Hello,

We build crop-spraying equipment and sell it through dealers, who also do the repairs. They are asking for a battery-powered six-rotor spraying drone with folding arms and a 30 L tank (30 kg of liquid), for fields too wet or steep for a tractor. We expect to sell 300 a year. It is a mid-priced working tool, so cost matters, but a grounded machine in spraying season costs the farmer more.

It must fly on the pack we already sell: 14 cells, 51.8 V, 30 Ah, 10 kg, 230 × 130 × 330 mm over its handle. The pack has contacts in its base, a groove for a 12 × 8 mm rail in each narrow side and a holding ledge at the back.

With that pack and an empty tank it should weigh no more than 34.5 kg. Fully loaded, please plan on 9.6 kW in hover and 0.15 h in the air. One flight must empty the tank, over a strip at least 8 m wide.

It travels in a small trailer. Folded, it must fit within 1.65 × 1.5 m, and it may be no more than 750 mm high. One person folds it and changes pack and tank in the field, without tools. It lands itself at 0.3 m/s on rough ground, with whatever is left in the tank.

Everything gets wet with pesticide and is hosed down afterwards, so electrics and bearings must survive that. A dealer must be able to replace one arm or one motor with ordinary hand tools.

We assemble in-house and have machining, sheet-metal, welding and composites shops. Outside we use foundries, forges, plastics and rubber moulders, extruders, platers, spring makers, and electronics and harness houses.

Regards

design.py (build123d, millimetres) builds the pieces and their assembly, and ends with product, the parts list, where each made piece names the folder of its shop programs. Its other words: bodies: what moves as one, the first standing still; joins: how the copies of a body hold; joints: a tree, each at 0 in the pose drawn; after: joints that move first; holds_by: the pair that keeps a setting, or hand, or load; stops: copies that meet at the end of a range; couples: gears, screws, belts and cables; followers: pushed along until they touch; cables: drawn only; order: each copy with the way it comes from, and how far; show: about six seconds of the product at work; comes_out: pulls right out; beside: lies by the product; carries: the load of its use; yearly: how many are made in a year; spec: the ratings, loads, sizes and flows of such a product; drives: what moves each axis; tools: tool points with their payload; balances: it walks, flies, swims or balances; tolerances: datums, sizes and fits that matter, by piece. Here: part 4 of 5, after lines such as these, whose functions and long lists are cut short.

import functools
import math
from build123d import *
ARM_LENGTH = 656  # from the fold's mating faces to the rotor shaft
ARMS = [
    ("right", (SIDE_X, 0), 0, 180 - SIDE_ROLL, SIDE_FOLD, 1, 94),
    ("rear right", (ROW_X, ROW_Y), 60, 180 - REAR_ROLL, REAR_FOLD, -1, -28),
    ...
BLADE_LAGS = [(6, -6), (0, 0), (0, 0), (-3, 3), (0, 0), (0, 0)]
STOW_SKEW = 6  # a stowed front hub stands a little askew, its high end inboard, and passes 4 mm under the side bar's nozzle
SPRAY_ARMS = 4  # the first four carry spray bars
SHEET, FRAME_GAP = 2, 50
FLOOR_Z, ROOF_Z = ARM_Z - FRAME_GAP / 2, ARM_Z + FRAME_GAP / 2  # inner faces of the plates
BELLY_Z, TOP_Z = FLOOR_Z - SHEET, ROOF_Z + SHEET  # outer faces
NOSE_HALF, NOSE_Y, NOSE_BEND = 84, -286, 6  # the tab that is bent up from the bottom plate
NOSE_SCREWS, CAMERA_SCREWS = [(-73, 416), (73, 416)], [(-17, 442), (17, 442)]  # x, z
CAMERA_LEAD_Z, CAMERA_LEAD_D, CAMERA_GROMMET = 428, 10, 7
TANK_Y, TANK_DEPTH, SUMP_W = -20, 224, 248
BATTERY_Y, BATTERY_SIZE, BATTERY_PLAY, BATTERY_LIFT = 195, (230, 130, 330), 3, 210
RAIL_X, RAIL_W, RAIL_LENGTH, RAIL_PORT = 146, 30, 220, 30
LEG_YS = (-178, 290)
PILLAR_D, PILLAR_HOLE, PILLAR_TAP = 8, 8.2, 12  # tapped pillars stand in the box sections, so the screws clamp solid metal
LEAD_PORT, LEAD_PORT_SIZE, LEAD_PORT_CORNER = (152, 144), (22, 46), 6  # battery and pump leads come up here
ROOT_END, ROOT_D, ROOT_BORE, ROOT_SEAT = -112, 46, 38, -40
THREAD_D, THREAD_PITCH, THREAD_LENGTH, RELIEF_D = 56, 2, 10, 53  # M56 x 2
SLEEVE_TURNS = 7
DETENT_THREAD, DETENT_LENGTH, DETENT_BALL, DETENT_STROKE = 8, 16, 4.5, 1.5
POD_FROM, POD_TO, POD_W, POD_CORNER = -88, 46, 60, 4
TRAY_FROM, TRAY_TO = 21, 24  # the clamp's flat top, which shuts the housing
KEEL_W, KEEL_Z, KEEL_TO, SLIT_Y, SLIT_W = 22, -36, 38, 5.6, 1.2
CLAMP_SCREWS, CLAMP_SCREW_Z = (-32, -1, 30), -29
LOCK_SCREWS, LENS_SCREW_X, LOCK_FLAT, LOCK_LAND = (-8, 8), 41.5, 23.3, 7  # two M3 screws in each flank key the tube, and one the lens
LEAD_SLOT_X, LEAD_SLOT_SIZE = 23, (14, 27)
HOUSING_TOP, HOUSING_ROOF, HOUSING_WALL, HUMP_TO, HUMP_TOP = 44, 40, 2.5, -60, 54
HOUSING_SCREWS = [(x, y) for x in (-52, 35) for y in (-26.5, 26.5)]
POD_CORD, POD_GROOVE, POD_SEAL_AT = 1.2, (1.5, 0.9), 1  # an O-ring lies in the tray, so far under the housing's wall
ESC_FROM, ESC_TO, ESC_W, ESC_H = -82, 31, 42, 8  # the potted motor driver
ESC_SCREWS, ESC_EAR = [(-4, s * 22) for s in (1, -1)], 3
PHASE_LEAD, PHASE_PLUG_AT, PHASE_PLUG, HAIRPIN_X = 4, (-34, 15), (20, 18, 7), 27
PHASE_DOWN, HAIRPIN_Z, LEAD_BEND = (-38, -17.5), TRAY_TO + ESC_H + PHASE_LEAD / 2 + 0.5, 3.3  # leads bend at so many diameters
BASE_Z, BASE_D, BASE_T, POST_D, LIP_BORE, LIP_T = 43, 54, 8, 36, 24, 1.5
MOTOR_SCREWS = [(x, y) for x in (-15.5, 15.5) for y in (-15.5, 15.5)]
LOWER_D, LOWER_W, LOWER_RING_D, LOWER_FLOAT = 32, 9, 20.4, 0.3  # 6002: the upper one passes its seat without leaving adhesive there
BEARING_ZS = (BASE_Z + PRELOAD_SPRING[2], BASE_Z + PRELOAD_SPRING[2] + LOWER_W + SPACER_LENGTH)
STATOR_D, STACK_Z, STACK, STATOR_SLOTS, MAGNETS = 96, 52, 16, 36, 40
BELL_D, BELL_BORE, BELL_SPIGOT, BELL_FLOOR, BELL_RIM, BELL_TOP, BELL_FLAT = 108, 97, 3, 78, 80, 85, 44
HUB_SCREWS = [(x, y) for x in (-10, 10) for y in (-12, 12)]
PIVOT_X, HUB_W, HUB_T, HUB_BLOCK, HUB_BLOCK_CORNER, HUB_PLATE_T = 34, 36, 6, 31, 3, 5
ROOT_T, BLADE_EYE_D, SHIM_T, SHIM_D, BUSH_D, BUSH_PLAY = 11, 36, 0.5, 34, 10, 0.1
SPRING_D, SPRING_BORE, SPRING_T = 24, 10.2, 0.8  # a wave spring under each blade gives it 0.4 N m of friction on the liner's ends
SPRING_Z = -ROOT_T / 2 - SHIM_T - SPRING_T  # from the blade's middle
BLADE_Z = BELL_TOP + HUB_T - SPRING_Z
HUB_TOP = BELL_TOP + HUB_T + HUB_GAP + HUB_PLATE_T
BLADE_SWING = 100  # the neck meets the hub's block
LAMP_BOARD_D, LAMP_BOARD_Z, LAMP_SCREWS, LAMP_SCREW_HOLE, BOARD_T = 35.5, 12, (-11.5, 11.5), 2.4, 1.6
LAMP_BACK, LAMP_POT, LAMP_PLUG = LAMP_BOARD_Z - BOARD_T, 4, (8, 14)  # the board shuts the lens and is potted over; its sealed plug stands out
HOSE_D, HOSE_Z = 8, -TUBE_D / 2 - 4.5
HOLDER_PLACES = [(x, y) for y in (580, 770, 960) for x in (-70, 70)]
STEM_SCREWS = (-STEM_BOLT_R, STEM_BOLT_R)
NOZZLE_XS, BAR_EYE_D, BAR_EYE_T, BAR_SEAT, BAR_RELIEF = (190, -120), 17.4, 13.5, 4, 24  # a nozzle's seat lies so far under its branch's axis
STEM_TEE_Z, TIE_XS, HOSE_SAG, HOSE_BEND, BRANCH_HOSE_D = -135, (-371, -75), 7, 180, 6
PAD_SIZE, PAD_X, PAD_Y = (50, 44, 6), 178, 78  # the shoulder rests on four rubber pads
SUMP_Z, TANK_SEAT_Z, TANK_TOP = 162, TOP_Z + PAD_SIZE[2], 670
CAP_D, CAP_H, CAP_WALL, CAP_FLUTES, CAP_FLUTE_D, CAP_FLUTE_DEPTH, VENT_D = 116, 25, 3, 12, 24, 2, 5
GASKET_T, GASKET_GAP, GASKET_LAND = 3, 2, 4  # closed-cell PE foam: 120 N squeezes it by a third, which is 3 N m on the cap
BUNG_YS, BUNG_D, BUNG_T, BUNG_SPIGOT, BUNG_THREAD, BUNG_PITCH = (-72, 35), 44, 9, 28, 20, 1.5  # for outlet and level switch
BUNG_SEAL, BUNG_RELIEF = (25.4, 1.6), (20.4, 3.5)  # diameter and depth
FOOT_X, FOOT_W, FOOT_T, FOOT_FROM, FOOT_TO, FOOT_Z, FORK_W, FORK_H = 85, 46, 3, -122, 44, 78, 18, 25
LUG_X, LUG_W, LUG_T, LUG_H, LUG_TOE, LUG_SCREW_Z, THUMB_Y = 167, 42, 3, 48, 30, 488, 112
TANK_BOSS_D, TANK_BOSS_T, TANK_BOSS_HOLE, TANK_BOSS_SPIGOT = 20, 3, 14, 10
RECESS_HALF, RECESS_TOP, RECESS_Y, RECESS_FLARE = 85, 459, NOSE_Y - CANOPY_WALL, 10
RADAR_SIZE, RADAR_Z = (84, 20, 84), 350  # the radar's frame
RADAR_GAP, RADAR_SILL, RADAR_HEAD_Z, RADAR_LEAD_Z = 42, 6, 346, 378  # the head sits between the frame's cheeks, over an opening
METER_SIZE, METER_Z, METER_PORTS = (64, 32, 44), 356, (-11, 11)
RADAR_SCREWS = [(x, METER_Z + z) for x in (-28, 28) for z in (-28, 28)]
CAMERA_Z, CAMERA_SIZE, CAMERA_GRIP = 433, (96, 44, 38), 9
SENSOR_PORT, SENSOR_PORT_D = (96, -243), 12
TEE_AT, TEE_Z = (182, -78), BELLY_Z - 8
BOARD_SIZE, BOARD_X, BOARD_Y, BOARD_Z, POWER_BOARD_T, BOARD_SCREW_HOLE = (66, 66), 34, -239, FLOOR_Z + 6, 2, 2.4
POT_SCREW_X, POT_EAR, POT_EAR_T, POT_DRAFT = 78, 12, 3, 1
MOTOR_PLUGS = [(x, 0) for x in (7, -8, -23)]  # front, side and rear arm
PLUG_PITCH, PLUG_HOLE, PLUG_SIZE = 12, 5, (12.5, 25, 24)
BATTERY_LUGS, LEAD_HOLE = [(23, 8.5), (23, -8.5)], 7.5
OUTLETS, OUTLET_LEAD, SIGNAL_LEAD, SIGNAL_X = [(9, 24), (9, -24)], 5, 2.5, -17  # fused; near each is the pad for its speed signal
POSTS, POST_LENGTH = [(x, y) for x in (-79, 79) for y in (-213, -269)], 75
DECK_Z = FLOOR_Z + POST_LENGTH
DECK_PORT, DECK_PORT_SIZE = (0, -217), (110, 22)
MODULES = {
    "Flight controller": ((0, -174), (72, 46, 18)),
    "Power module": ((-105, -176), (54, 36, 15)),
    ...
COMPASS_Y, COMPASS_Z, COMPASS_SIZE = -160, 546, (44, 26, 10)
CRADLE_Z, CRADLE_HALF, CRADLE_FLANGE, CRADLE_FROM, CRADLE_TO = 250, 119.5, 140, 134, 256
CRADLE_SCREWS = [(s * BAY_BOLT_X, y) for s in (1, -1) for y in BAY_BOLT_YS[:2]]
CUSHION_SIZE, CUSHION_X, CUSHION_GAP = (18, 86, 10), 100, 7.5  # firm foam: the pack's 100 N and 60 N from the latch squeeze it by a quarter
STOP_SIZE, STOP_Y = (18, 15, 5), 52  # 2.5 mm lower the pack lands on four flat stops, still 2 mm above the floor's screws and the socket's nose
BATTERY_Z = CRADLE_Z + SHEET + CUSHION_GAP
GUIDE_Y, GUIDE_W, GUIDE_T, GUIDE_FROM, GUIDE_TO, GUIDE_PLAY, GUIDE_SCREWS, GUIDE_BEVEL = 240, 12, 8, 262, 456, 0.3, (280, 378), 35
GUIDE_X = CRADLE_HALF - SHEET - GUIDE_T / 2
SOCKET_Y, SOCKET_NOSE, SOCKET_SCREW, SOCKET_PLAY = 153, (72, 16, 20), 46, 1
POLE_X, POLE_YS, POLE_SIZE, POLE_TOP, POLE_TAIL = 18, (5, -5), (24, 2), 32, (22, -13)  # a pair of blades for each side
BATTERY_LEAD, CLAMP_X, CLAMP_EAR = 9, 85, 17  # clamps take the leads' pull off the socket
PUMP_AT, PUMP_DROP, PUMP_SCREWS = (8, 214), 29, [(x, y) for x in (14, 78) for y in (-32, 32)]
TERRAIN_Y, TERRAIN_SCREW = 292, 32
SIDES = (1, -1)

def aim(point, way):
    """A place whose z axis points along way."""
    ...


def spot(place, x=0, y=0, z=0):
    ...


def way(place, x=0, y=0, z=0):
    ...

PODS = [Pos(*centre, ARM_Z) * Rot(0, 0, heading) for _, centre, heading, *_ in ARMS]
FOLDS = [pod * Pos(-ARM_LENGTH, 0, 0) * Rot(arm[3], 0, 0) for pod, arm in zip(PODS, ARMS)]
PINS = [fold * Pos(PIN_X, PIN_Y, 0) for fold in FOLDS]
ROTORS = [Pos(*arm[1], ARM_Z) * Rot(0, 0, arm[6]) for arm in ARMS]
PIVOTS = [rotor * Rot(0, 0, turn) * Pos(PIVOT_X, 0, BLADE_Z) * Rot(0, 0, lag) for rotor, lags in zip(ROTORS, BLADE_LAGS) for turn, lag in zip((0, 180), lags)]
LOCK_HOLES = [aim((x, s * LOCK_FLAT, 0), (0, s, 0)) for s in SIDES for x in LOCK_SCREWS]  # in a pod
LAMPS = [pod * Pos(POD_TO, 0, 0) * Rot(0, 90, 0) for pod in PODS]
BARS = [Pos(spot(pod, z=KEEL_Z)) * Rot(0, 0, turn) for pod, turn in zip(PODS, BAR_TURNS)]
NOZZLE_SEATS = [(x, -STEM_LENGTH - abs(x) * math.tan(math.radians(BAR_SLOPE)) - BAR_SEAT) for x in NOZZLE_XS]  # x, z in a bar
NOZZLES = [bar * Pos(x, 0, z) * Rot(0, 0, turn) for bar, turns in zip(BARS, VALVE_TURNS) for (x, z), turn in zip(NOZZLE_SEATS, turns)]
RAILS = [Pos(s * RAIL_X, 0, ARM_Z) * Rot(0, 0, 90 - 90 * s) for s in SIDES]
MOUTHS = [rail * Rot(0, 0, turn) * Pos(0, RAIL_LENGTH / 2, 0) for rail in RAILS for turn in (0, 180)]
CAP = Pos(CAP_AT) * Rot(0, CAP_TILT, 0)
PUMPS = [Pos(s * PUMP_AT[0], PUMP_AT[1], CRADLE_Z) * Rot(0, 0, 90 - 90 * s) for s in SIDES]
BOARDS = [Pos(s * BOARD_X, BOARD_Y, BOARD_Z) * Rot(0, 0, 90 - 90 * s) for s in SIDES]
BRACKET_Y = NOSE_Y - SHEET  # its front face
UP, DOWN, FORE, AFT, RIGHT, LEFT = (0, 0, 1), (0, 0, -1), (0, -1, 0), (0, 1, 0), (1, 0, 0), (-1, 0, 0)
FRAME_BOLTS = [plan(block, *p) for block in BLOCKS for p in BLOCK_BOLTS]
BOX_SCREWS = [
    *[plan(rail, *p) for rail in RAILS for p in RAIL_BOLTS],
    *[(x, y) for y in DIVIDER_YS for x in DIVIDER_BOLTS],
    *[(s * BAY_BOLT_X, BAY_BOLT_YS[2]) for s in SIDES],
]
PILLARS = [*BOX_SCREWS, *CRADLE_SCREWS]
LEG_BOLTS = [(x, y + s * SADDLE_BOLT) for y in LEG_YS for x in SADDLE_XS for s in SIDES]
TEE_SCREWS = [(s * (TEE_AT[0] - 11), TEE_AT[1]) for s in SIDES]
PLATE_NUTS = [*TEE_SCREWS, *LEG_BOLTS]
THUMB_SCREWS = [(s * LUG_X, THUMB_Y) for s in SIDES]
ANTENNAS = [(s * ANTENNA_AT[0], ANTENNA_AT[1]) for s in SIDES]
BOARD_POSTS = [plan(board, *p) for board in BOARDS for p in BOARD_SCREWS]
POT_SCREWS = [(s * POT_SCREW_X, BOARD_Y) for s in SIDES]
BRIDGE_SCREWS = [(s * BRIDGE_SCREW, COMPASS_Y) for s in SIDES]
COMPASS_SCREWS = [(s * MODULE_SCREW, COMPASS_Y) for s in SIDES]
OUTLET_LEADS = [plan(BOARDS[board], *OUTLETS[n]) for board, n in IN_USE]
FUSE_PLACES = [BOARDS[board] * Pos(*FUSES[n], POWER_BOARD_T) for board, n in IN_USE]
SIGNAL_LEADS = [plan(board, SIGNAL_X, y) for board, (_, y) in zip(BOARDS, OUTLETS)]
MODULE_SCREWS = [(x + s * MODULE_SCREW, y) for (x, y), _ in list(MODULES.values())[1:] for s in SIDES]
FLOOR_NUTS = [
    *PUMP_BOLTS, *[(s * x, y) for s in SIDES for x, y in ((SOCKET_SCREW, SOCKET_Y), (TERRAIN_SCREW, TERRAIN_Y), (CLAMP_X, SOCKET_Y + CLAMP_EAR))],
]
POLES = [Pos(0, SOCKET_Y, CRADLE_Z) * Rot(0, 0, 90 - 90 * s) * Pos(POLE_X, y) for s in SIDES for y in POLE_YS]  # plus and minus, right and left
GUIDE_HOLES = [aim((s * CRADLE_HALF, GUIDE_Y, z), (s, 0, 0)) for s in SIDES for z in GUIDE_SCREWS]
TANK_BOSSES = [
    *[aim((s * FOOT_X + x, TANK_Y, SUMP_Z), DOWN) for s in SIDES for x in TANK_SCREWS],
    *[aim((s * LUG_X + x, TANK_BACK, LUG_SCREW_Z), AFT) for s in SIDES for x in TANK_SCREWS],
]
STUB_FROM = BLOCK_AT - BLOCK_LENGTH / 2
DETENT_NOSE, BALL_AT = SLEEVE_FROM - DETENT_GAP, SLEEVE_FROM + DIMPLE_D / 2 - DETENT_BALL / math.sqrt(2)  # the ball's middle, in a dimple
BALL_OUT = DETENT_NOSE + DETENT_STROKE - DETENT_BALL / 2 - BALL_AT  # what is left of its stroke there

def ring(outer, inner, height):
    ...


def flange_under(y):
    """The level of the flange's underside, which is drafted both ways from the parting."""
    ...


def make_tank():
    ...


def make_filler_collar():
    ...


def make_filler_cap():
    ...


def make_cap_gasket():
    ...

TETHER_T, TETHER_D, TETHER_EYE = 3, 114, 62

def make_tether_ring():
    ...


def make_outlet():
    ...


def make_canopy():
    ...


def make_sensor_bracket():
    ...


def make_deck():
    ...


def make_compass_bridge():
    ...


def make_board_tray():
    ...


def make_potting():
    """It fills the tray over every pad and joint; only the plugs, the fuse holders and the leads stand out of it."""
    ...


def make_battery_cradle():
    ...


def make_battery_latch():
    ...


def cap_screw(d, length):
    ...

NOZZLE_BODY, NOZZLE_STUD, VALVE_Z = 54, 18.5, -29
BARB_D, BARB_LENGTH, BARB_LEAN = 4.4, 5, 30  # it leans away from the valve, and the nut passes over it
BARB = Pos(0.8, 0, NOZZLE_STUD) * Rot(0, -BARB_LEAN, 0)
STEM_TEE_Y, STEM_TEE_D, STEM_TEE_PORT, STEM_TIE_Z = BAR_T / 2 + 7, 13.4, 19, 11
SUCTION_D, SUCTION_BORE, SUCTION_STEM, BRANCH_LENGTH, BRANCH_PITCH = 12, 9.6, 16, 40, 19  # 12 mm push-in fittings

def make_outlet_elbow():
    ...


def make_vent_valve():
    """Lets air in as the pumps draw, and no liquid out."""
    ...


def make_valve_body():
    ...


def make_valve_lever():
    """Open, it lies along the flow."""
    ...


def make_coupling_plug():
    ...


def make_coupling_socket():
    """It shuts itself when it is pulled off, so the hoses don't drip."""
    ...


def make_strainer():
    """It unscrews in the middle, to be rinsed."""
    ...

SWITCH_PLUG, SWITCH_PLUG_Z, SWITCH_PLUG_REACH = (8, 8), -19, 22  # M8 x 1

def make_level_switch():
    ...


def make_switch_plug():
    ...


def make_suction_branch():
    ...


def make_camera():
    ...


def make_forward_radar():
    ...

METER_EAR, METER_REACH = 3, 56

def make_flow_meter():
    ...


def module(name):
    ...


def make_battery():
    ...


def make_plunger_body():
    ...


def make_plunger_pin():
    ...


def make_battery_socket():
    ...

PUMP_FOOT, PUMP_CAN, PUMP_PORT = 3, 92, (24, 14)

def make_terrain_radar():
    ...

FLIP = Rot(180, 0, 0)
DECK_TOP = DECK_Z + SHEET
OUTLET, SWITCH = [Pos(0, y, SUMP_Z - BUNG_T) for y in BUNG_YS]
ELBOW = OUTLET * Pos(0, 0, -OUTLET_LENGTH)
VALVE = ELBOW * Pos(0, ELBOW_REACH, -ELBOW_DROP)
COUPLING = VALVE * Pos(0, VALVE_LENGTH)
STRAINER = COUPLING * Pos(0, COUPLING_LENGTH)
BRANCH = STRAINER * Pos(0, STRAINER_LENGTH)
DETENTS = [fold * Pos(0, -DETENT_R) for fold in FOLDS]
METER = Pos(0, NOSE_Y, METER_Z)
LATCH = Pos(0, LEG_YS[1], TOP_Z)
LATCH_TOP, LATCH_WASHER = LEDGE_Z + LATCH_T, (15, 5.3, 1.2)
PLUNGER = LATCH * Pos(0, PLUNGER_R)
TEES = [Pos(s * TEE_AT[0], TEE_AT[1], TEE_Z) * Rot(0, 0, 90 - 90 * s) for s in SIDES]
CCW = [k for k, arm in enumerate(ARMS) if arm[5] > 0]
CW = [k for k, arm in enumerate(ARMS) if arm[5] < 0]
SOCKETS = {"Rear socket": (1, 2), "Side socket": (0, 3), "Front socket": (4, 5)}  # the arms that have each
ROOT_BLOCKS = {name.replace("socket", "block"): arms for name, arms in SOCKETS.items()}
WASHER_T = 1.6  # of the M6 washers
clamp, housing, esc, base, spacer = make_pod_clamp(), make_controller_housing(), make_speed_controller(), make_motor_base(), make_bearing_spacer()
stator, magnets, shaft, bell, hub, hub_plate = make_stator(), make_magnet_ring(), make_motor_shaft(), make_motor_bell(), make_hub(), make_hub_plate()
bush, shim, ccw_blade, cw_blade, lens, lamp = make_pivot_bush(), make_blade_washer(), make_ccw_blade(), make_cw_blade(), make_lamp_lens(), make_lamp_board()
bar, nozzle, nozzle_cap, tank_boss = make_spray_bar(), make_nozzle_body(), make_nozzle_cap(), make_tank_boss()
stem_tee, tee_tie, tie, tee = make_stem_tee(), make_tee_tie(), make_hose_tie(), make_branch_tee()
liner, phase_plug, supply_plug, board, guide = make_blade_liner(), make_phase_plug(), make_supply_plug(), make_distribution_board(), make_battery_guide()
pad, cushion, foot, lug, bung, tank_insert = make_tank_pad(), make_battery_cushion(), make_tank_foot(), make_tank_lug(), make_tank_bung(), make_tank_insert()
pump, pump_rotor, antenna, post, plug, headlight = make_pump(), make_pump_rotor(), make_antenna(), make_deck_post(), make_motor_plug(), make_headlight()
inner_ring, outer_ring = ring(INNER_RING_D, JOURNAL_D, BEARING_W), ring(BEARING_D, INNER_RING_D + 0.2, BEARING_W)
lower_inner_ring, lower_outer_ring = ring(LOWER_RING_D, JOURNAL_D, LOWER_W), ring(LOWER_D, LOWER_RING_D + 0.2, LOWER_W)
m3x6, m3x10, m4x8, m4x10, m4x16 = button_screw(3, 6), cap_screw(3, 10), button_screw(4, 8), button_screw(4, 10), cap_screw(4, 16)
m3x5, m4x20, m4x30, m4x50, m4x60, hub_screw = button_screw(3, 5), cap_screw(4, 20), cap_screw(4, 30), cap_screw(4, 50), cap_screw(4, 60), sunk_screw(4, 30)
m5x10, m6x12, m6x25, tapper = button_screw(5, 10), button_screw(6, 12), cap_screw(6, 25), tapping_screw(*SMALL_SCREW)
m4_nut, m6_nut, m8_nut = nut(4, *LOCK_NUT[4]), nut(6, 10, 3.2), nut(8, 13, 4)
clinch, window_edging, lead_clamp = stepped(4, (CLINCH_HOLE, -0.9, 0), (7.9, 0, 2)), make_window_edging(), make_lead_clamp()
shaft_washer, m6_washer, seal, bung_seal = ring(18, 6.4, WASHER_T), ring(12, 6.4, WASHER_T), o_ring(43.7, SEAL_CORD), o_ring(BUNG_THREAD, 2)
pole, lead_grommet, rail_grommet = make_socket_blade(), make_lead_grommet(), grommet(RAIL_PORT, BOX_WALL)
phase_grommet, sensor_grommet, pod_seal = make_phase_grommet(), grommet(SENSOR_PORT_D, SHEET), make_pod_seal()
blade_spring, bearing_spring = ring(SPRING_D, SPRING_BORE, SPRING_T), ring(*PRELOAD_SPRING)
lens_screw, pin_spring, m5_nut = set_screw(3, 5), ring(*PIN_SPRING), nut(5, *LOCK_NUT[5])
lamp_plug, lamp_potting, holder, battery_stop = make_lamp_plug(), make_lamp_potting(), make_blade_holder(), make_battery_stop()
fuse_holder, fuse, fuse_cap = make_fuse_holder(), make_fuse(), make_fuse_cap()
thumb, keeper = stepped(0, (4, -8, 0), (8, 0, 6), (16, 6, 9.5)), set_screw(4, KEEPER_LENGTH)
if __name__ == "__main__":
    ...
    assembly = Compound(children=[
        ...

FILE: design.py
        *[pod * aim((x, KEEL_W / 2, CLAMP_SCREW_Z), AFT) * m4x20 for pod in PODS for x in CLAMP_SCREWS],  # Clamp screw
        *[pod * hole * m3x5 for pod in PODS for hole in LOCK_HOLES],  # Lock screw
        *[pod * aim((LENS_SCREW_X, LOCK_FLAT, 0), AFT) * lens_screw for pod in PODS],  # Lens screw
        *[pod * esc for pod in PODS],  # Speed controller
        *[pod * Pos(*PHASE_PLUG_AT, TRAY_TO + ESC_H) * phase_plug for pod in PODS],  # Phase plug
        *[pod * Pos(LEAD_SLOT_X, 0, TRAY_TO) * FLIP * supply_plug for pod in PODS],  # Supply plug
        *[pod * Pos(x, y, TRAY_TO + ESC_EAR) * m3x6 for pod in PODS for x, y in ESC_SCREWS],  # Driver screw
        *[pod * Pos(0, 0, TRAY_TO - POD_GROOVE[1] + POD_CORD / 2) * pod_seal for pod in PODS],  # Pod seal
        *[pod * housing for pod in PODS],  # Controller housing
        *[pod * phase_grommet for pod in PODS],  # Phase grommet
        *[pod * Pos(x, y, TRAY_FROM) * FLIP * m3x10 for pod in PODS for x, y in HOUSING_SCREWS],  # Housing screw
        *[pod * base for pod in PODS],  # Motor base
        *[pod * Pos(x, y, HOUSING_ROOF) * FLIP * m4x10 for pod in PODS for x, y in MOTOR_SCREWS],  # Motor screw
        *[pod * stator for pod in PODS],  # Stator
        *[pod * Pos(0, 0, BEARING_ZS[1]) * outer_ring for pod in PODS],  # Bearing outer ring
        *[pod * Pos(0, 0, BEARING_ZS[1]) * inner_ring for pod in PODS],  # Bearing inner ring
        *[pod * Pos(0, 0, BEARING_ZS[0]) * lower_outer_ring for pod in PODS],  # Lower outer ring
        *[pod * Pos(0, 0, BEARING_ZS[0]) * lower_inner_ring for pod in PODS],  # Lower inner ring
        *[pod * Pos(0, 0, BEARING_ZS[0] + LOWER_W) * spacer for pod in PODS],  # Bearing spacer
        *[pod * Pos(0, 0, BASE_Z) * bearing_spring for pod in PODS],  # Bearing spring
        *[rotor * shaft for rotor in ROTORS],  # Motor shaft
        *[rotor * Pos(0, 0, BEARING_ZS[0]) * FLIP * shaft_washer for rotor in ROTORS],  # Shaft washer
        *[rotor * Pos(0, 0, BEARING_ZS[0] - WASHER_T) * FLIP * m6x12 for rotor in ROTORS],  # Shaft screw
        *[rotor * bell for rotor in ROTORS],  # Motor bell
        *[rotor * magnets for rotor in ROTORS],  # Magnet ring
        *[rotor * Pos(0, 0, BELL_TOP) * hub for rotor in ROTORS],  # Hub
        *[rotor * Pos(0, 0, HUB_TOP - HUB_PLATE_T) * hub_plate for rotor in ROTORS],  # Hub plate
        *[rotor * Pos(x, y, HUB_TOP - 0.12) * hub_screw for rotor in ROTORS for x, y in HUB_SCREWS],  # Hub screw
        *[pivot * Pos(0, 0, SPRING_Z) * bush for pivot in PIVOTS],  # Pivot bush
        *[pivot * Pos(0, 0, SPRING_Z) * blade_spring for pivot in PIVOTS],  # Blade spring
        *[pivot * Pos(0, 0, z) * shim for pivot in PIVOTS for z in (SPRING_Z + SPRING_T, ROOT_T / 2)],  # Blade washer
        *[pivot * Pos(0, 0, HUB_TOP - BLADE_Z) * m6_washer for pivot in PIVOTS],  # Pivot washer
        *[pivot * Pos(0, 0, HUB_TOP + WASHER_T - BLADE_Z) * m6x25 for pivot in PIVOTS],  # Pivot screw
        *[pivot * liner for pivot in PIVOTS],  # Blade liner
        *[PIVOTS[2 * k + n] * ccw_blade for k in CCW for n in (0, 1)],  # CCW blade
        *[PIVOTS[2 * k + n] * cw_blade for k in CW for n in (0, 1)],  # CW blade
        *[place * lens for place in LAMPS],  # Lamp lens
        *[place * Pos(0, 0, LAMP_BACK) * lamp for place in LAMPS],  # Lamp board
        *[place * Pos(0, 0, LAMP_BACK) * lamp_plug for place in LAMPS],  # Lamp plug
        *[place * Pos(x, 0, LAMP_BACK) * FLIP * tapper for place in LAMPS for x in LAMP_SCREWS],  # Lamp screw
        *[place * lamp_potting for place in LAMPS],  # Lamp potting
        *[Pos(*place) * holder for place in HOLDER_PLACES],  # Blade holder
        *[place * bar for place in BARS],  # Spray bar
        *[pod * Pos(x, 0, KEEL_Z + flange_under(way(pod, x).Y)) * FLIP * m4x16 for pod in PODS[:SPRAY_ARMS] for x in STEM_SCREWS],  # Stem screw
        *[place * Pos(0, 0, STEM_TEE_Z) * stem_tee for place in BARS],  # Stem tee
        *[place * Pos(0, 0, STEM_TEE_Z + STEM_TIE_Z) * tee_tie for place in BARS],  # Tee tie
        *[place * nozzle for place in NOZZLES],  # Nozzle body
        *[place * nozzle_cap for place in NOZZLES],  # Nozzle cap
        *[place * Pos(0, 0, BAR_EYE_T) * m8_nut for place in NOZZLES],  # Nozzle nut
        *[pod * Pos(x, 0, 0) * tie for pod in PODS[:SPRAY_ARMS] for x in TIE_XS],  # Hose tie
        *[place * tee for place in TEES],  # Branch tee
        *[Pos(x, y, 2 * TEE_Z - BELLY_Z) * FLIP * m4x20 for x, y in TEE_SCREWS],  # Tee screw
        make_battery_cradle(),  # Battery cradle-1
        *[Pos(x, y, BELLY_Z - SHEET) * FLIP * m4x10 for x, y in CRADLE_SCREWS],  # Cradle screw
        *[Pos(x, y, CRADLE_Z + SHEET) * clinch for x, y in FLOOR_NUTS],  # Floor nut
        *[Pos(x, y, CRADLE_Z - PUMP_FOOT) * FLIP * m4x8 for x, y in FLOOR_NUTS],  # Floor screw

        *[Pos(s * CUSHION_X, BATTERY_Y, CRADLE_Z + SHEET) * cushion for s in SIDES],  # Battery cushion
        *[Pos(s * CUSHION_X, BATTERY_Y + t * STOP_Y, CRADLE_Z + SHEET) * battery_stop for s in SIDES for t in SIDES],  # Battery stop
        *[Pos(s * GUIDE_X, GUIDE_Y, 0) * Rot(0, 0, 90 - 90 * s) * guide for s in SIDES],  # Battery guide
        *[place * m4x8 for place in GUIDE_HOLES],  # Guide screw
        Pos(0, SOCKET_Y, CRADLE_Z) * make_battery_socket(),  # Battery socket-1
        *[place * pole for place in POLES],  # Socket blade
        *[Pos(s * CLAMP_X, SOCKET_Y, CRADLE_Z) * lead_clamp for s in SIDES],  # Lead clamp
        Pos(0, BATTERY_Y, BATTERY_Z) * make_battery(),  # Battery-1
        LATCH * make_battery_latch(),  # Battery latch-1
        PLUNGER * make_plunger_body(),  # Plunger body-1
        PLUNGER * make_plunger_pin(),  # Plunger pin-1
        Pos(0, LEG_YS[1], FLOOR_Z) * ring(PILLAR_D, LATCH_WASHER[1], LATCH_TOP - FLOOR_Z),  # Latch post-1
        Pos(0, LEG_YS[1], LATCH_TOP) * ring(*LATCH_WASHER),  # Latch washer-1
        Pos(0, LEG_YS[1], LATCH_TOP + LATCH_WASHER[2]) * cap_screw(5, 80),  # Latch bolt-1
        Pos(0, LEG_YS[1], BELLY_Z) * FLIP * m5_nut,  # Latch nut-1
        *[place * pump for place in PUMPS],  # Pump
        *[place * pump_rotor for place in PUMPS],  # Pump rotor
        Pos(0, TERRAIN_Y, CRADLE_Z) * make_terrain_radar(),  # Terrain radar-1
        *[Pos(s * PAD_X, TANK_Y + t * PAD_Y, TOP_Z) * pad for s in SIDES for t in SIDES],  # Tank pad
        make_tank(),  # Tank-1
        CAP * make_filler_collar(),  # Filler collar-1
        CAP * make_filler_cap(),  # Filler cap-1
        CAP * Pos(0, 0, -CAP_WALL - GASKET_T) * make_cap_gasket(),  # Cap gasket-1
        CAP * make_vent_valve(),  # Vent valve-1
        CAP * Pos(0, 0, -CAP_H - 3 - TETHER_T) * make_tether_ring(),  # Tether ring-1
        *[Pos(0, y, SUMP_Z) * bung for y in BUNG_YS],  # Tank bung
        *[place * Pos(0, 0, BUNG_SEAL[1] / 2) * bung_seal for place in (OUTLET, SWITCH)],  # Bung seal
        OUTLET * make_outlet(),  # Outlet-1
        ELBOW * make_outlet_elbow(),  # Outlet elbow-1
        VALVE * make_valve_body(),  # Valve body-1
        VALVE * make_valve_lever(),  # Valve lever-1
        COUPLING * make_coupling_plug(),  # Coupling plug-1
        COUPLING * make_coupling_socket(),  # Coupling socket-1
        STRAINER * make_strainer(),  # Strainer-1
        BRANCH * make_suction_branch(),  # Suction branch-1
        SWITCH * make_level_switch(),  # Level switch-1
        SWITCH * make_switch_plug(),  # Switch plug-1
        *[place * tank_boss for place in TANK_BOSSES],  # Tank boss
        *[place * Pos(0, 0, TANK_BOSS_T) * tank_insert for place in TANK_BOSSES],  # Tank insert
        *[place * Pos(0, 0, TANK_BOSS_T + t) * m5x10 for place, t in zip(TANK_BOSSES, 4 * [FOOT_T] + 4 * [LUG_T])],  # Tank screw
        *[Pos(s * FOOT_X, 0, 0) * foot for s in SIDES],  # Tank foot
        *[Pos(s * LUG_X, 0, 0) * lug for s in SIDES],  # Tank lug
        *[Pos(x, y, TOP_Z + LUG_T) * thumb for x, y in THUMB_SCREWS],  # Thumb screw
        make_board_tray(),  # Board tray-1
        *[Pos(x, y, BELLY_Z) * FLIP * clinch for x, y in POT_SCREWS],  # Tray nut
        *[Pos(x, y, FLOOR_Z + POT_EAR_T) * m4x8 for x, y in POT_SCREWS],  # Tray screw
        *[place * board for place in BOARDS],  # Distribution board
        *[Pos(x, y, BOARD_Z + POWER_BOARD_T) * tapper for x, y in BOARD_POSTS],  # Board screw
        *[place * Pos(x, y, POWER_BOARD_T) * plug for place in BOARDS for x, y in MOTOR_PLUGS],  # Motor plug
        *[place * fuse_holder for place in FUSE_PLACES],  # Fuse holder
        *[place * fuse for place in FUSE_PLACES],  # Fuse
        *[place * fuse_cap for place in FUSE_PLACES],  # Fuse cap
        make_potting(),  # Potting-1
        *[Pos(x, y, FLOOR_Z) * post for x, y in POSTS],  # Deck post
        *[Pos(x, y, z) * turn * m4x10 for z, turn in ((BELLY_Z, FLIP), (DECK_TOP, Rot())) for x, y in POSTS],  # Post screw
        Pos(0, 0, DECK_Z) * make_deck(),  # Deck-1
        Pos(*MODULES["Flight controller"][0], DECK_TOP) * module("Flight controller"),  # Flight controller-1
        Pos(*MODULES["Power module"][0], DECK_TOP) * module("Power module"),  # Power module-1
        Pos(*MODULES["Radio"][0], DECK_TOP) * module("Radio"),  # Radio-1
        Pos(*MODULES["Bus hub"][0], DECK_TOP) * module("Bus hub"),  # Bus hub-1
        Pos(*MODULES["Satellite receiver"][0], DECK_TOP) * module("Satellite receiver"),  # Satellite receiver-1
        *[Pos(x, y, DECK_Z) * FLIP * m3x6 for x, y in MODULE_SCREWS],  # Module screw
        make_compass_bridge(),  # Compass bridge-1
        *[Pos(x, y, DECK_Z) * FLIP * clinch for x, y in BRIDGE_SCREWS],  # Deck nut
        *[Pos(x, y, DECK_TOP + SHEET) * m4x8 for x, y in BRIDGE_SCREWS],  # Bridge screw
        Pos(0, COMPASS_Y, COMPASS_Z) * module("Compass"),  # Compass-1
        *[Pos(x, y, COMPASS_Z - SHEET) * FLIP * m3x6 for x, y in COMPASS_SCREWS],  # Compass screw
        *[Pos(x, y, BELLY_Z) * antenna for x, y in ANTENNAS],  # Antenna
        *[Pos(x, y, FLOOR_Z) * m6_nut for x, y in ANTENNAS],  # Antenna nut
        make_canopy(),  # Canopy-1
        *[aim((x, RECESS_Y, z), FORE) * m4x8 for x, z in NOSE_SCREWS],  # Canopy screw
        Pos(0, NOSE_Y, 0) * Rot(90, 0, 0) * make_sensor_bracket(),  # Sensor bracket-1
        Pos(0, BRACKET_Y, CAMERA_Z) * make_camera(),  # Camera-1
        *[aim((s * 34, BRACKET_Y - CAMERA_SIZE[1] - 4.5, CAMERA_Z), FORE) * headlight for s in SIDES],  # Headlight
        *[aim((x, BRACKET_Y - CAMERA_GRIP, z), FORE) * m4x16 for x, z in CAMERA_SCREWS],  # Camera screw
        Pos(0, BRACKET_Y, RADAR_Z) * make_forward_radar(),  # Forward radar-1
        METER * make_flow_meter(),  # Flow meter-1
        *[aim((x, NOSE_Y + METER_EAR, z), AFT) * m3x10 for x, z in RADAR_SCREWS],  # Radar screw
    ])


# ---- Wiring and hoses ----
def lead(d, finish, *through):
    """A cable through (body, point, direction) stations."""
    return {"d": d, "finish": finish, "through": [[body, [round(v, 1) for v in p], [round(v, 3) for v in w]] for body, p, w in through]}


def stations(d, bend, *corners):
    """The ends of the straights and bends through (body, point) corners; each bend has that radius, or what there is room for."""
    bodies, points = [c[0] for c in corners], [Vector(c[1]) for c in corners]
    ways = [(b - a).normalized() for a, b in zip(points, points[1:])]
    spans = [(b - a).length for a, b in zip(points, points[1:])]
    half = [0, *[math.tan(math.radians(a.get_angle(b)) / 2) for a, b in zip(ways, ways[1:])], 0]
    through = [(bodies[0], points[0], ways[0])]
    for k in range(1, len(points) - 1):
        if half[k] < 0.02:
            through.append((bodies[k], points[k], ways[k]))
            continue
        room = 0.97 * min(spans[k - 1] / (half[k - 1] + half[k]), spans[k] / (half[k] + half[k + 1]))
        back = half[k] * min(room, bend)
        through += [(bodies[k], points[k] - ways[k - 1] * back, ways[k - 1]), (bodies[k], points[k] + ways[k] * back, ways[k])]
    through.append((bodies[-1], points[-1], ways[-1]))
    return [t for k, t in enumerate(through) if k in (0, len(through) - 1) or (t[1] - through[k + 1][1]).length > 1.5 * d]


def cable(d, finish, *corners):
    """A cable through (body, point) corners, with bends of three diameters' radius or more."""
    return lead(d, finish, *stations(d, 8 * d if finish == "clear" else LEAD_BEND * d, *corners))


def fixed(*points):
    return [("frame", p) for p in points]


def socket_at(name, x=0):
    """The point in a module's row of sockets."""
    (cx, cy), (_, deep, h) = MODULES[name]
    return Vector(cx + x, cy - deep / 2 + 2, DECK_TOP + h / 2)


RED, BLACK = "red rubber", "black rubber"
BOARD_TOP, UNDER_DECK, LANE_X = BOARD_Z + POWER_BOARD_T, DECK_Z - 9, RAIL_X + 5
LEAD_D, SIGNAL_D, BRAID_D, BRAID_LIFT, BRAID_TO = 5, 3, 13, 9.5, 110  # the braid passes over the dowel and the cross bolts
COIL_R, COIL_FROM, COIL_STEP, COIL_STEPS = 15, 150, 27, 14  # a loose twist in each tube gives 90 mm for the fold, and draws it back
ARM_LANES = [(448, 426), (453.5, 434), (459, 442.5)]  # heights over the board and in the rail: front, side and rear arm


def nose_lane(side, z, out=0):
    """From the boards round the divider's end into a rail, so far outboard of the lane's middle."""
    return [(side * (x + out), y - slant * out, z) for x, y, slant in ((99, -214, 0.4), (112, -195, 0.3), (114, -160, 0.4), (LANE_X, -126, 0.4))]


def arm_wiring(k):
    name, (x, y), _, roll, *_ = ARMS[k]
    side, fold, pod, arm, row = math.copysign(1, x), FOLDS[k], PODS[k], f"{name} arm", 1 + (y > 0) - (y < 0)
    board, (bridge, level), up = BOARDS[side < 0], ARM_LANES[row], math.copysign(1, math.cos(math.radians(roll)))

    def through_fold(across=0, rise=0):
        stations = ((STUB_FROM, BRAID_LIFT), (ROOT_SEAT, BRAID_LIFT), (-4, 0), (24, 0), (BRAID_TO, 0))
        return [("frame" if at < 0 else arm, spot(fold, at, up * across, up * (lift + rise))) for at, lift in stations]

    wires = [cable(BRAID_D, BLACK, *through_fold())]
    for d, finish, lead, rise, clock in ((LEAD_D, RED, 1, -1, 150), (LEAD_D, BLACK, -1, -1, 30), (SIGNAL_D, BLACK, 0, 3, 270)):
        if lead:
            pin = spot(board, MOTOR_PLUGS[row][0], lead * PLUG_PITCH / 2, POWER_BOARD_T + PLUG_SIZE[2])
            start, out = [pin, (pin.X, pin.Y, bridge), (side * 90, BOARD_Y + side * lead * LEAD_D / 2, bridge)], -side * lead * LEAD_D / 2
        else:
            pin = socket_at("Flight controller", side * (22 - 5 * row))
            start, out = [pin, (pin.X, DECK_PORT[1], pin.Z), (pin.X, DECK_PORT[1] - 9, bridge), (side * 80, DECK_PORT[1] - 10, bridge)], -6.5
        lane = nose_lane(side, level, out)
        entry = spot(fold, STUB_FROM - (19 if y == 0 else 32), up * lead * LEAD_D / 2, up * (BRAID_LIFT + rise))
        coil = [spot(fold * Rot(clock + 120 * n, 0, 0), COIL_FROM + n * COIL_STEP, COIL_R) for n in range(COIL_STEPS)]
        plug = [spot(pod, at, lead * PLUG_PITCH / 2, z) for at, z in ((-110, -6), (LEAD_SLOT_X, -6), (LEAD_SLOT_X, TRAY_TO - PLUG_SIZE[2] / 2))]
        corners = [*fixed(*start, *lane[: 3 if y < 0 else 4], entry), *through_fold(lead * LEAD_D / 2, rise), *[(arm, p) for p in coil + plug]]
        wires.append(cable(d, finish, *corners))
    for aside in (-PHASE_LEAD, 0, PHASE_LEAD):
        (hole_x, out), back = (PHASE_DOWN[0], PHASE_DOWN[1] - aside), PHASE_PLUG_AT[1] + aside
        hairpin = [(hole_x, out), (HAIRPIN_X + aside, out), (HAIRPIN_X + aside, back), (PHASE_PLUG_AT[0] + PHASE_PLUG[0] / 2, back)]
        wires.append(cable(PHASE_LEAD, BLACK, (arm, spot(pod, hole_x, out, STACK_Z - 3)), *[(arm, spot(pod, *p, HAIRPIN_Z)) for p in hairpin]))
    lamp_lead = [spot(pod, LEAD_SLOT_X + 4, 0, z) for z in (TRAY_TO - PLUG_SIZE[2] / 2, 0)] + [spot(pod, POD_TO + LAMP_BACK - LAMP_PLUG[1], 0, 0)]
    return [*wires, cable(2.5, BLACK, *[(arm, p) for p in lamp_lead])]


def battery_wiring():
    """A pair for each side. Plus and minus lie together all the way, low in the rail, so that their fields cancel."""
    wires, lane, over = [], LEAD_PORT[0] + 1.5, BOARD_TOP + 28
    for n, pole in enumerate(POLES):
        side, tail, lug = SIDES[n // 2], spot(pole, POLE_TAIL[0], 0, POLE_TAIL[1]), spot(BOARDS[n // 2], *BATTERY_LUGS[n % 2], POWER_BOARD_T)
        out = math.copysign(BATTERY_LEAD / 2, tail.Y - SOCKET_Y)  # positive for the outer lead of the bend into the rail, which is the inner one at the board
        level = FLOOR_Z + 12 + out
        wires.append(cable(BATTERY_LEAD, (RED, BLACK)[n % 2], *fixed(
            tail, (side * lane, tail.Y, tail.Z), (side * lane, tail.Y, level), (side * lane, -126, level), (side * 127, -168, level),
            (side * (126 - out), BOARD_Y + out, over), (lug.X, lug.Y, over), lug)))
    return wires


def body_wiring():
    wires = []

    def forward(side, y, z):
        return [(side * (LEAD_PORT[0] - 6), y, z), *nose_lane(side, z, -6)[::-1]]

    for side, pump, (x, y), (signal_x, _) in zip(SIDES, PUMPS, OUTLET_LEADS, SIGNAL_LEADS):
        out = spot(pump, 62, 0, -PUMP_DROP - 23)
        wires.append(cable(OUTLET_LEAD, BLACK, *fixed(
            out, out + Vector(0, 0, -38), (out.X, 160, out.Z - 38), (side * (LEAD_PORT[0] - 6), 140, out.Z - 38), *forward(side, 140, 407),
            (side * 80, y - 7, BOARD_TOP + 22), (x, y, BOARD_TOP + 22), (x, y, BOARD_TOP))))
        pin = socket_at("Flight controller", side * 4)
        wires.append(cable(SIGNAL_LEAD, BLACK, *fixed(pin, (pin.X, y, pin.Z), (pin.X, y, UNDER_DECK - 10), (signal_x, y, BOARD_TOP + 30), (signal_x, y, BOARD_TOP))))

    def to_hub(x):
        pin = socket_at("Bus hub", x)
        return [(pin.X, -254, UNDER_DECK), (pin.X, -289, UNDER_DECK), (pin.X, -289, pin.Z + 1), pin]

    wires.append(cable(3, BLACK, *fixed((26, TERRAIN_Y + 16, CRADLE_Z - 12), (130, TERRAIN_Y + 16, CRADLE_Z - 12), (LEAD_PORT[0] - 6, 160, CRADLE_Z + 30),
        *forward(1, 160, 414), (86, -222, UNDER_DECK), *to_hub(10))))
    plug = spot(SWITCH, 0, SWITCH_PLUG_REACH, SWITCH_PLUG_Z)
    wires.append(cable(3, BLACK, *fixed(plug, plug + Vector(0, 22, 0), (-40, 112, plug.Z), (-100, 112, 280),
        (6 - LEAD_PORT[0], 128, 330), *forward(-1, 128, 414), (-86, -222, UNDER_DECK), *to_hub(-10))))
    px, py = SENSOR_PORT
    radar = Vector(RADAR_SIZE[0] / 2 + 8, BRACKET_Y - RADAR_SIZE[1] / 2, RADAR_LEAD_Z)
    wires.append(cable(4, BLACK, *fixed(radar, (px, radar.Y, radar.Z), (px, py, radar.Z - 8), (px, py, UNDER_DECK), *to_hub(16))))
    wires.append(cable(4, BLACK, *fixed(spot(METER, -20, METER_SIZE[1], -14), (-20, -232, METER_Z - 14), (-px, py, METER_Z - 30), (-px, py, UNDER_DECK),
        *to_hub(-4))))
    (x, y), supply = OUTLET_LEADS[2], socket_at("Power module", 12)
    wires.append(cable(OUTLET_LEAD, RED, *fixed((x, y, BOARD_TOP), (x, y, UNDER_DECK - 6), (-44, DECK_PORT[1], UNDER_DECK - 6),
        (-44, DECK_PORT[1], supply.Z + 10), (supply.X, DECK_PORT[1], supply.Z + 2), supply)))
    start, end = Vector(-7, COMPASS_Y - COMPASS_SIZE[1] / 2 + 2, COMPASS_Z + COMPASS_SIZE[2] / 2), socket_at("Flight controller", -7)
    wires.append(cable(3, BLACK, *fixed(start, start + Vector(0, -12, 0), (end.X, start.Y - 12, DECK_TOP + 44), (end.X, -208, DECK_TOP + 26),
        (end.X, -208, end.Z), end)))
    for a, b, out, back, rise in ((("Power module", 0), ("Flight controller", -26), -210, -205, 0), (("Power module", -10), ("Radio", -18), -226, -226, 12),
        (("Flight controller", 26), ("Radio", -10), -205, -212, 0)):  # they pass either side of the fuses, and one over the bus hub
        start, end = socket_at(*a), socket_at(*b)
        wires.append(cable(3, BLACK, *fixed(start, (start.X, out, start.Z + rise), (end.X, back, end.Z + rise), end)))
    for x, end in ((7, socket_at("Satellite receiver", -8)), (0, socket_at("Bus hub", 4))):
        start = socket_at("Flight controller", x)
        wires.append(cable(3, BLACK, *fixed(start, (x, -288, start.Z), (end.X, -288, end.Z), end)))
    video = socket_at("Radio")
    wires.append(cable(3, BLACK, *fixed((0, BRACKET_Y, CAMERA_LEAD_Z), (0, -268, CAMERA_LEAD_Z), (20, -262, UNDER_DECK), (48, DECK_PORT[1], UNDER_DECK),
        (48, DECK_PORT[1], video.Z), (video.X, DECK_PORT[1], video.Z), video)))
    for (x, y), at in zip(ANTENNAS, (16, 8)):
        pin = socket_at("Radio", at)
        wires.append(cable(2, BLACK, *fixed((x, y, BELLY_Z + 9), (x, y, 422), (x * 0.8, y - 4, UNDER_DECK + 2), (44, y - 4, UNDER_DECK + 2),
            (44, DECK_PORT[1] - 2, pin.Z), (pin.X, DECK_PORT[1] - 2, pin.Z), pin)))
    return wires


def branch_hose(arm, bar, nozzle, x, seat):
    """One arc of an ellipse, level at the stem's tee and falling onto a nozzle's barb."""
    s = math.copysign(1, x)
    run, drop = abs(x) - STEM_TEE_PORT, STEM_TEE_Z - seat - NOZZLE_STUD
    end = math.acos(1 / (run / drop / math.tan(math.radians(BARB_LEAN)) - 1))
    wide, high = run / math.sin(end), drop / (1 - math.cos(end))
    aside = STEM_TEE_Y * high / drop
    arc = [
        (spot(bar, s * (STEM_TEE_PORT + wide * math.sin(t)), STEM_TEE_Y - aside * (1 - math.cos(t)), STEM_TEE_Z - high * (1 - math.cos(t))),
         way(bar, s * wide * math.cos(t), -aside * math.sin(t), -high * math.sin(t)).normalized())
        for t in (0, 0.4 * end)
    ]
    return lead(BRANCH_HOSE_D, "clear", *[(arm, *station) for station in arc], (arm, spot(nozzle * BARB), way(nozzle * BARB, z=-1)))


def hoses():
    runs = []
    for s, pump, tee, z_in, z_out in zip(SIDES, PUMPS, TEES, METER_PORTS, METER_PORTS[::-1]):
        suction, delivery = [spot(pump, PUMP_PORT[0], s * t * PUMP_PORT[1], -2 * PUMP_DROP - 10) for t in SIDES]
        branch = spot(BRANCH, 0, BRANCH_LENGTH, BRANCH_PITCH if s > 0 else 0)
        runs.append(cable(SUCTION_D, "clear", *fixed(branch, branch + Vector(0, 16, 0), (suction.X, suction.Y, branch.Z), suction)))
        inlet, outlet = spot(METER, s * METER_REACH, METER_SIZE[1] / 2, z_in), spot(METER, s * METER_REACH, METER_SIZE[1] / 2, z_out)
        runs.append(cable(8, "clear", *fixed(
            delivery, (delivery.X, delivery.Y, 135), (s * 84, 112, 135), (s * 84, 112, 300), (s * 140, 106, 345), (s * 140, -170, 352), (s * 92, -200, 352),
            (s * 92, inlet.Y, inlet.Z), inlet)))
        runs.append(cable(8, "clear", *fixed(outlet, (s * 82, outlet.Y, outlet.Z), (s * 82, -222, 354), (s * 82, -148, 354), (s * TEE_AT[0], -148, 368),
            (s * TEE_AT[0], -112, TEE_Z), (s * TEE_AT[0], TEE_AT[1] - 21, TEE_Z))))
    for k in range(SPRAY_ARMS):
        name, (x, y), *_ = ARMS[k]
        s, pod, bar, arm = math.copysign(1, x), PODS[k], BARS[k], f"{name} arm"
        if y:
            start = [(s * TEE_AT[0], TEE_AT[1] + 21, TEE_Z), (s * TEE_AT[0], 40, TEE_Z - 12), spot(pod, -770, -s * 50, -48), spot(pod, -670, -s * 36, -48)]
        else:
            start = [(s * (TEE_AT[0] + 21), TEE_AT[1], TEE_Z), (s * 250, TEE_AT[1], TEE_Z), spot(pod, -690, 0, -48)]
        beside = spot(bar, z=-64) + (way(bar, y=1) - way(pod, x=1)).normalized() * (STEM_TEE_Y + 9)
        inner = [spot(pod, -560, 0, -48), *[spot(pod, x, 0, HOSE_Z) for x in (TIE_XS[0] - 60, TIE_XS[0])]]
        outer = [*[spot(pod, x, 0, HOSE_Z) for x in (TIE_XS[1], TIE_XS[1] + 26)], beside,
            *[spot(bar, 0, STEM_TEE_Y, STEM_TEE_Z + STEM_TEE_PORT + rise) for rise in (18, 0)]]
        runs.append(lead(
            HOSE_D, "clear", *stations(HOSE_D, HOSE_BEND, *fixed(*start), *[(arm, p) for p in inner]),
            (arm, spot(pod, sum(TIE_XS) / 2, 0, HOSE_Z - HOSE_SAG), way(pod, x=1)), *stations(HOSE_D, HOSE_BEND, *[(arm, p) for p in outer]),
        ))
        runs += [branch_hose(arm, bar, nozzle, *seat) for nozzle, seat in zip(NOZZLES[2 * k:], NOZZLE_SEATS)]
    tether_z = -CAP_H - 3 - TETHER_T / 2
    strap = [spot(CAP, -12, 0, 2.5), spot(CAP, -50, 0, 12), spot(CAP, -88, 0, 24), spot(CAP, -TETHER_EYE - 16, 0, tether_z),
        spot(CAP, -TETHER_EYE - 7, 0, tether_z)]
    return [*runs, cable(4, BLACK, ("filler cap", strap[0]), *fixed(*strap[1:]))]


# ---- Copies, bodies and joints ----
def each(name, k, count=1):
    """The names of the k-th set of so many copies."""
    return [f"{name}-{k * count + n + 1}" for n in range(count)]


def one(name, k=0):
    return f"{name}-{k + 1}"


def every(name, count):
    return each(name, 0, count)


def blades(k):
    return each("CCW blade", CCW.index(k), 2) if k in CCW else each("CW blade", CW.index(k), 2)


def kind_of(k, kinds):
    return next(one(name, arms.index(k)) for name, arms in kinds.items() if k in arms)


def socket_of(k):
    return kind_of(k, SOCKETS)


def sets(k, **counts):
    return [copy for name, count in counts.items() for copy in each(name.replace("_", " "), k, count)]


def arm_bodies(k):
    name, sprays = ARMS[k][0], k < SPRAY_ARMS
    pod = sets(
        k, Arm_tube=1, Sleeve_seal=1, Pod_clamp=1, Clamp_screw=3, Lock_screw=4, Lens_screw=1, Speed_controller=1, Phase_plug=1, Supply_plug=1, Driver_screw=2,
        Controller_housing=1, Housing_screw=4, Motor_base=1, Phase_grommet=1, Motor_screw=4, Stator=1, Bearing_outer_ring=1, Lower_outer_ring=1, Bearing_spring=1,
        Thrust_washer=2, Pod_seal=1, Lamp_lens=1, Lamp_board=1, Lamp_screw=2, Lamp_plug=1, Lamp_potting=1,
    )
    bar = sets(k, Spray_bar=1, Stem_screw=2, Stem_tee=1, Tee_tie=1, Hose_tie=2, Nozzle_body=2, Nozzle_cap=2, Nozzle_nut=2)
    return {
        f"{name} arm": [socket_of(k), *pod, *bar * sprays],
        f"{name} sleeve": sets(k, Lock_sleeve=1, Keeper_screw=1),
        f"{name} detent": sets(k, Detent_ball=1),
        f"{name} rotor": sets(
            k, Motor_bell=1, Magnet_ring=1, Motor_shaft=1, Bearing_inner_ring=1, Shaft_washer=1, Shaft_screw=1, Hub=1, Hub_plate=1, Hub_screw=4, Pivot_bush=2,
            Lower_inner_ring=1, Bearing_spacer=1, Blade_spring=2, Blade_washer=4, Pivot_washer=2, Pivot_screw=2,
        ),
        **{f"{name} blade {n + 1}": [copy, one("Blade liner", 2 * k + n)] for n, copy in enumerate(blades(k))},
    }


def stowed(k):
    """The hub across the arm, and both blades along it, where their holder takes them."""
    name, (x, y), heading, *_, angle = ARMS[k]
    skew = math.copysign(STOW_SKEW, x) * (y < 0)
    return {
        f"{name} rotor": (heading + 90 + skew - angle + 180) % 360 - 180,
        **{f"{name} blade {n + 1}": s * 90 - skew - lag for n, (s, lag) in enumerate(zip(SIDES, BLADE_LAGS[k]))},
    }


def unlocked(k):
    return {**stowed(k), f"{ARMS[k][0]} sleeve.turn": 360 * SLEEVE_TURNS}


def folded(k):
    return {**unlocked(k), f"{ARMS[k][0]} fold": ARMS[k][4]}


def before_folding(k):
    """The front arms go back first, under the side arms and their bars; then the side arms go forward, and the rear arms last."""
    (x, y) = ARMS[k][1]
    front, side = (5, 0) if x > 0 else (4, 3)
    if y < 0:
        return {**stowed(side), **unlocked(k)}
    return {**folded(front), **(folded(side) if y > 0 else {}), **unlocked(k)}

def arm_joints(k):
    name, fold, arm = ARMS[k][0], FOLDS[k], f"{ARMS[k][0]} arm"
    joints = [
        # In flight the sleeve holds the arm; unlocked, the pin's friction does.
        {"name": f"{name} fold", "type": "hinge", "on": "frame", "moves": arm, "at": spot(PINS[k]), "axis": way(fold, z=1), "range": [0, ARMS[k][4]],
         "after": before_folding(k), "holds_by": [one("Hinge pin", k), one("Thrust washer", 2 * k)]},
        {"name": f"{name} sleeve", "type": "turn-slide", "on": arm, "moves": f"{name} sleeve", "at": spot(fold), "axis": way(fold, x=1),
         "range": {"turn": [0, 360 * SLEEVE_TURNS], "slide": [0, THREAD_PITCH * SLEEVE_TURNS]}},
        {"name": f"{name} detent", "type": "slide", "on": "frame", "moves": f"{name} detent", "at": spot(DETENTS[k], BALL_AT), "axis": way(fold, x=1),
         "range": [BALL_OUT - DETENT_STROKE, BALL_OUT]},
        {"name": f"{name} rotor", "type": "hinge", "on": arm, "moves": f"{name} rotor", "at": spot(ROTORS[k], z=STACK_Z + STACK / 2), "axis": UP},
    ]
    for n, copy in enumerate(blades(k)):
        blade_name, swing = f"{name} blade {n + 1}", [s * BLADE_SWING - BLADE_LAGS[k][n] for s in (-1, 1)]
        joints.append({"name": blade_name, "type": "hinge", "on": f"{name} rotor", "moves": blade_name, "at": spot(PIVOTS[2 * k + n]), "axis": UP,
                       "range": swing, "holds_by": [one("Blade washer", 4 * k + 2 * n + 1), copy]})
    return joints


def arm_stops(k):
    name, socket = ARMS[k][0], socket_of(k)
    return [
        *[{"joint": f"{name} fold", "at": at, "between": [socket, one("Hinge root", k)]} for at in (0, ARMS[k][4])],
        {"joint": f"{name} sleeve.slide", "at": 0, "between": [one("Lock sleeve", k), socket]},
        {"joint": f"{name} sleeve.slide", "at": THREAD_PITCH * SLEEVE_TURNS, "between": [one("Keeper screw", k), socket]},
        *[{"joint": f"{name} detent", "at": at, "between": sets(k, Detent_ball=1, Detent_body=1)} for at in (BALL_OUT - DETENT_STROKE, BALL_OUT)],
    ]


def arm_joins(k):
    pairs = [
        ("Pod clamp", "Arm tube", "clamp"), ("Pod clamp", "Lamp lens", "clamp"), ("Lamp plug", "Lamp board", "solder"), ("Lamp potting", "Lamp lens", "glue"),
        ("Stator", "Motor base", "glue"), ("Motor shaft", "Motor bell", "press"), ("Magnet ring", "Motor bell", "glue"),
        ("Bearing outer ring", "Motor base", "glue"), ("Bearing inner ring", "Motor shaft", "press"), ("Lower inner ring", "Motor shaft", "press"),
    ]
    block = kind_of(k, ROOT_BLOCKS)
    joins = [
        [socket_of(k), one("Arm tube", k), "glue"], [block, one("Root stub", k), "glue"], [one("Root dowel", k), block, "press"],
        *[[copy, socket_of(k), "glue"] for copy in each("Thrust washer", k, 2)],
        *[[copy, one("Blade liner", 2 * k + n), "overmould"] for n, copy in enumerate(blades(k))],
    ]
    if k < SPRAY_ARMS:
        pairs += [("Tee tie", "Spray bar", "tie"), ("Tee tie", "Stem tee", "tie")]
        joins += [[copy, one("Arm tube", k), "tie"] for copy in each("Hose tie", k, 2)]
    return [*joins, *[[one(a, k), one(b, k), how] for a, b, how in pairs]]


def put(copies, along=UP, travel=40, **more):
    return {"put": [copies] if isinstance(copies, str) else copies, "from": along, "travel": travel, **more}


def group(name, first, *steps):
    return {"group": name, "steps": [{"put": [first] if isinstance(first, str) else first}, *steps]}


def arm_order(k):
    name, fold, pod = ARMS[k][0], FOLDS[k], PODS[k]
    out, lug, flank, pin = way(pod, x=1), way(fold, y=1), way(pod, y=1), way(PINS[k], z=1)
    upper, lower = sets(k, Bearing_outer_ring=1, Bearing_inner_ring=1), sets(k, Lower_outer_ring=1, Lower_inner_ring=1)
    steps = [
        group(f"{name} hinge", one("Hinge root", k), put(sets(k, Detent_body=1, Detent_ball=1), -out)),
        put(f"@{name} hinge", out, 80), put(each("Cross bolt", k, 2), lug, 60), put(each("Cross nut", k, 2), -lug, 15),
        group(f"{name} tube", socket_of(k), put(one("Arm tube", k), out, 60), {"put": [one("Sleeve seal", k)], "in_place": "opened"},
            *[put(copy, pin * s, 10) for copy, s in zip(each("Thrust washer", k, 2), SIDES)]),
        put(f"@{name} tube", out, 45), put(one("Hinge pin", k), pin, 55), put(one("Pin spring", k), -pin, 20), put(one("Pin nut", k), -pin, 15),
        put(one("Lock sleeve", k), out, ARM_LENGTH + 40), put(one("Keeper screw", k), lug, 15), put(one("Pod clamp", k), out, 115),
        group(f"{name} lamp board", one("Lamp board", k), put(one("Lamp plug", k), -out, 10)),
        group(f"{name} lamp", one("Lamp lens", k), put(f"@{name} lamp board", -out, 30), put(each("Lamp screw", k, 2), -out, 35),
            {"put": [one("Lamp potting", k)], "in_place": "poured"}),
        put(f"@{name} lamp", out, 20), put(each("Clamp screw", k, 3), flank, 25), put(one("Lens screw", k), flank, 12),
        *[put(each("Lock screw", 2 * k + n, 2), flank * s, 12) for n, s in enumerate(SIDES)],
        put(sets(k, Speed_controller=1, Supply_plug=1, Phase_plug=1)), put(each("Driver screw", k, 2)), put(one("Pod seal", k)),
        group(f"{name} bell", one("Motor bell", k), put(one("Motor shaft", k), UP, 50), put(one("Magnet ring", k), DOWN)),
        # Each inner ring is pressed on by a sleeve from below, so no force goes through the balls
        group(
            f"{name} motor", one("Motor base", k), put(upper, DOWN), put(one("Stator", k)), put(f"@{name} bell", UP, 45),
            put(one("Bearing spacer", k), DOWN), put(lower, DOWN), put(one("Shaft washer", k), DOWN), put(one("Shaft screw", k), DOWN),
            put(one("Bearing spring", k), DOWN), put(one("Controller housing", k), DOWN), put(each("Motor screw", k, 4), DOWN),
            put(one("Phase grommet", k), DOWN),
        ),
        put(f"@{name} motor"), put(each("Housing screw", k, 4), DOWN, 15),
    ]
    if k < SPRAY_ARMS:
        steps += [
            group(f"{name} bar", one("Spray bar", k), *[put([one("Nozzle body", 2 * k + n), one("Nozzle cap", 2 * k + n)], DOWN) for n in (0, 1)],
                put(each("Nozzle nut", k, 2))),
            put(f"@{name} bar", DOWN), put(each("Stem screw", k, 2), DOWN, 20), put(one("Stem tee", k), way(BARS[k], y=1), 15),
            {"put": sets(k, Tee_tie=1, Hose_tie=2), "in_place": "tied"},
        ]
    return steps


def propeller_order():
    washers = every("Blade washer", 24)
    return [
        put(every("Hub", 6)), put(every("Pivot bush", 12)), put(every("Blade spring", 12)), put(washers[::2]),
        *[group(copy, one("Blade liner", 2 * k + n), put(copy)) for k in SIX for n, copy in enumerate(blades(k))],
        *[put(f"@{copy}") for k in SIX for copy in blades(k)], put(washers[1::2]),
        put(every("Hub plate", 6)), put(every("Hub screw", 24)), put(every("Pivot washer", 12)), put(every("Pivot screw", 12)),
        *[put(copy) for copy in every("Blade holder", 6)],
    ]


def frame_order():
    return [
        {"put": ["Bottom plate-1"]}, put(every("Plate nut", len(PLATE_NUTS))), put(every("Tray nut", 2), DOWN),
        put([*every("Nose nut", 4), "Camera grommet-1"], AFT, 10),
        put([*every("Lead grommet", 2), *every("Sensor grommet", 2), "Window edging-1"]), put(every("Side rail", 2), UP, 60),
        *[put(one("Rail grommet", k), way(rail, x=1), 10) for k, rail in enumerate(RAILS)],
        *[put(one("Mouth grommet", k), way(mouth, y=1), 10) for k, mouth in enumerate(MOUTHS)],
        put(every("Divider", 3) + every("Bay rail", 2), UP, 60), put(every("Frame pillar", len(PILLARS)), UP, 60),
        put(every("Belly screw", len(BOX_SCREWS)), DOWN, 15),
        *[group(f"{ARMS[k][0]} root", kind_of(k, ROOT_BLOCKS), put(one("Root stub", k), way(fold, x=1), 70), put(one("Root dowel", k), way(fold, y=1), 70))
          for k, fold in enumerate(FOLDS)],
        *[put(f"@{arm[0]} root", UP, 60) for arm in ARMS],
        group("top plate", "Top plate-1", put(every("Lug nut", 2), DOWN), put("Window edging-2")), put("@top plate"),
        put(every("Roof screw", len(PILLARS)), UP, 15),
        put(every("Frame bolt", len(FRAME_BOLTS)), UP, 65), put(every("Frame nut", len(FRAME_BOLTS)), DOWN, 15),
        group("right gear", "Right skid-1", *[put([one("Leg saddle", k), one("Leg saddle", k + 4)], LEFT, 100) for k in (3, 2)]),
        group(
            "gear", "Left skid-1", *[put([one("Leg saddle", k), one("Leg saddle", k + 4)], RIGHT, 100) for k in (0, 1)],
            put(every("Leg joiner", 2), RIGHT, 80), put("@right gear", RIGHT, 80),
        ),
        put("@gear", DOWN), put(every("Leg bolt", len(LEG_BOLTS)), DOWN), put(every("Tank pad", 4)),
        group(
            "cradle", "Battery cradle-1", put(every("Floor nut", len(FLOOR_NUTS))), put(every("Battery cushion", 2)), put(every("Battery stop", 4)),
            put(every("Battery guide", 2), UP, 200), *[put(each("Guide screw", k, 2), side, 15) for k, side in enumerate((RIGHT, LEFT))],
            put(["Battery socket-1", *every("Socket blade", len(POLES)), *every("Lead clamp", 2), "Terrain radar-1"], DOWN),
            *[put([one("Pump", k), one("Pump rotor", k)], DOWN) for k in (0, 1)], put(every("Floor screw", len(FLOOR_NUTS)), DOWN),
        ),
        put("@cradle", DOWN, 70), put(every("Cradle screw", 4), DOWN, 15), put(every("Branch tee", 2), DOWN), put(every("Tee screw", 2), DOWN),
    ]
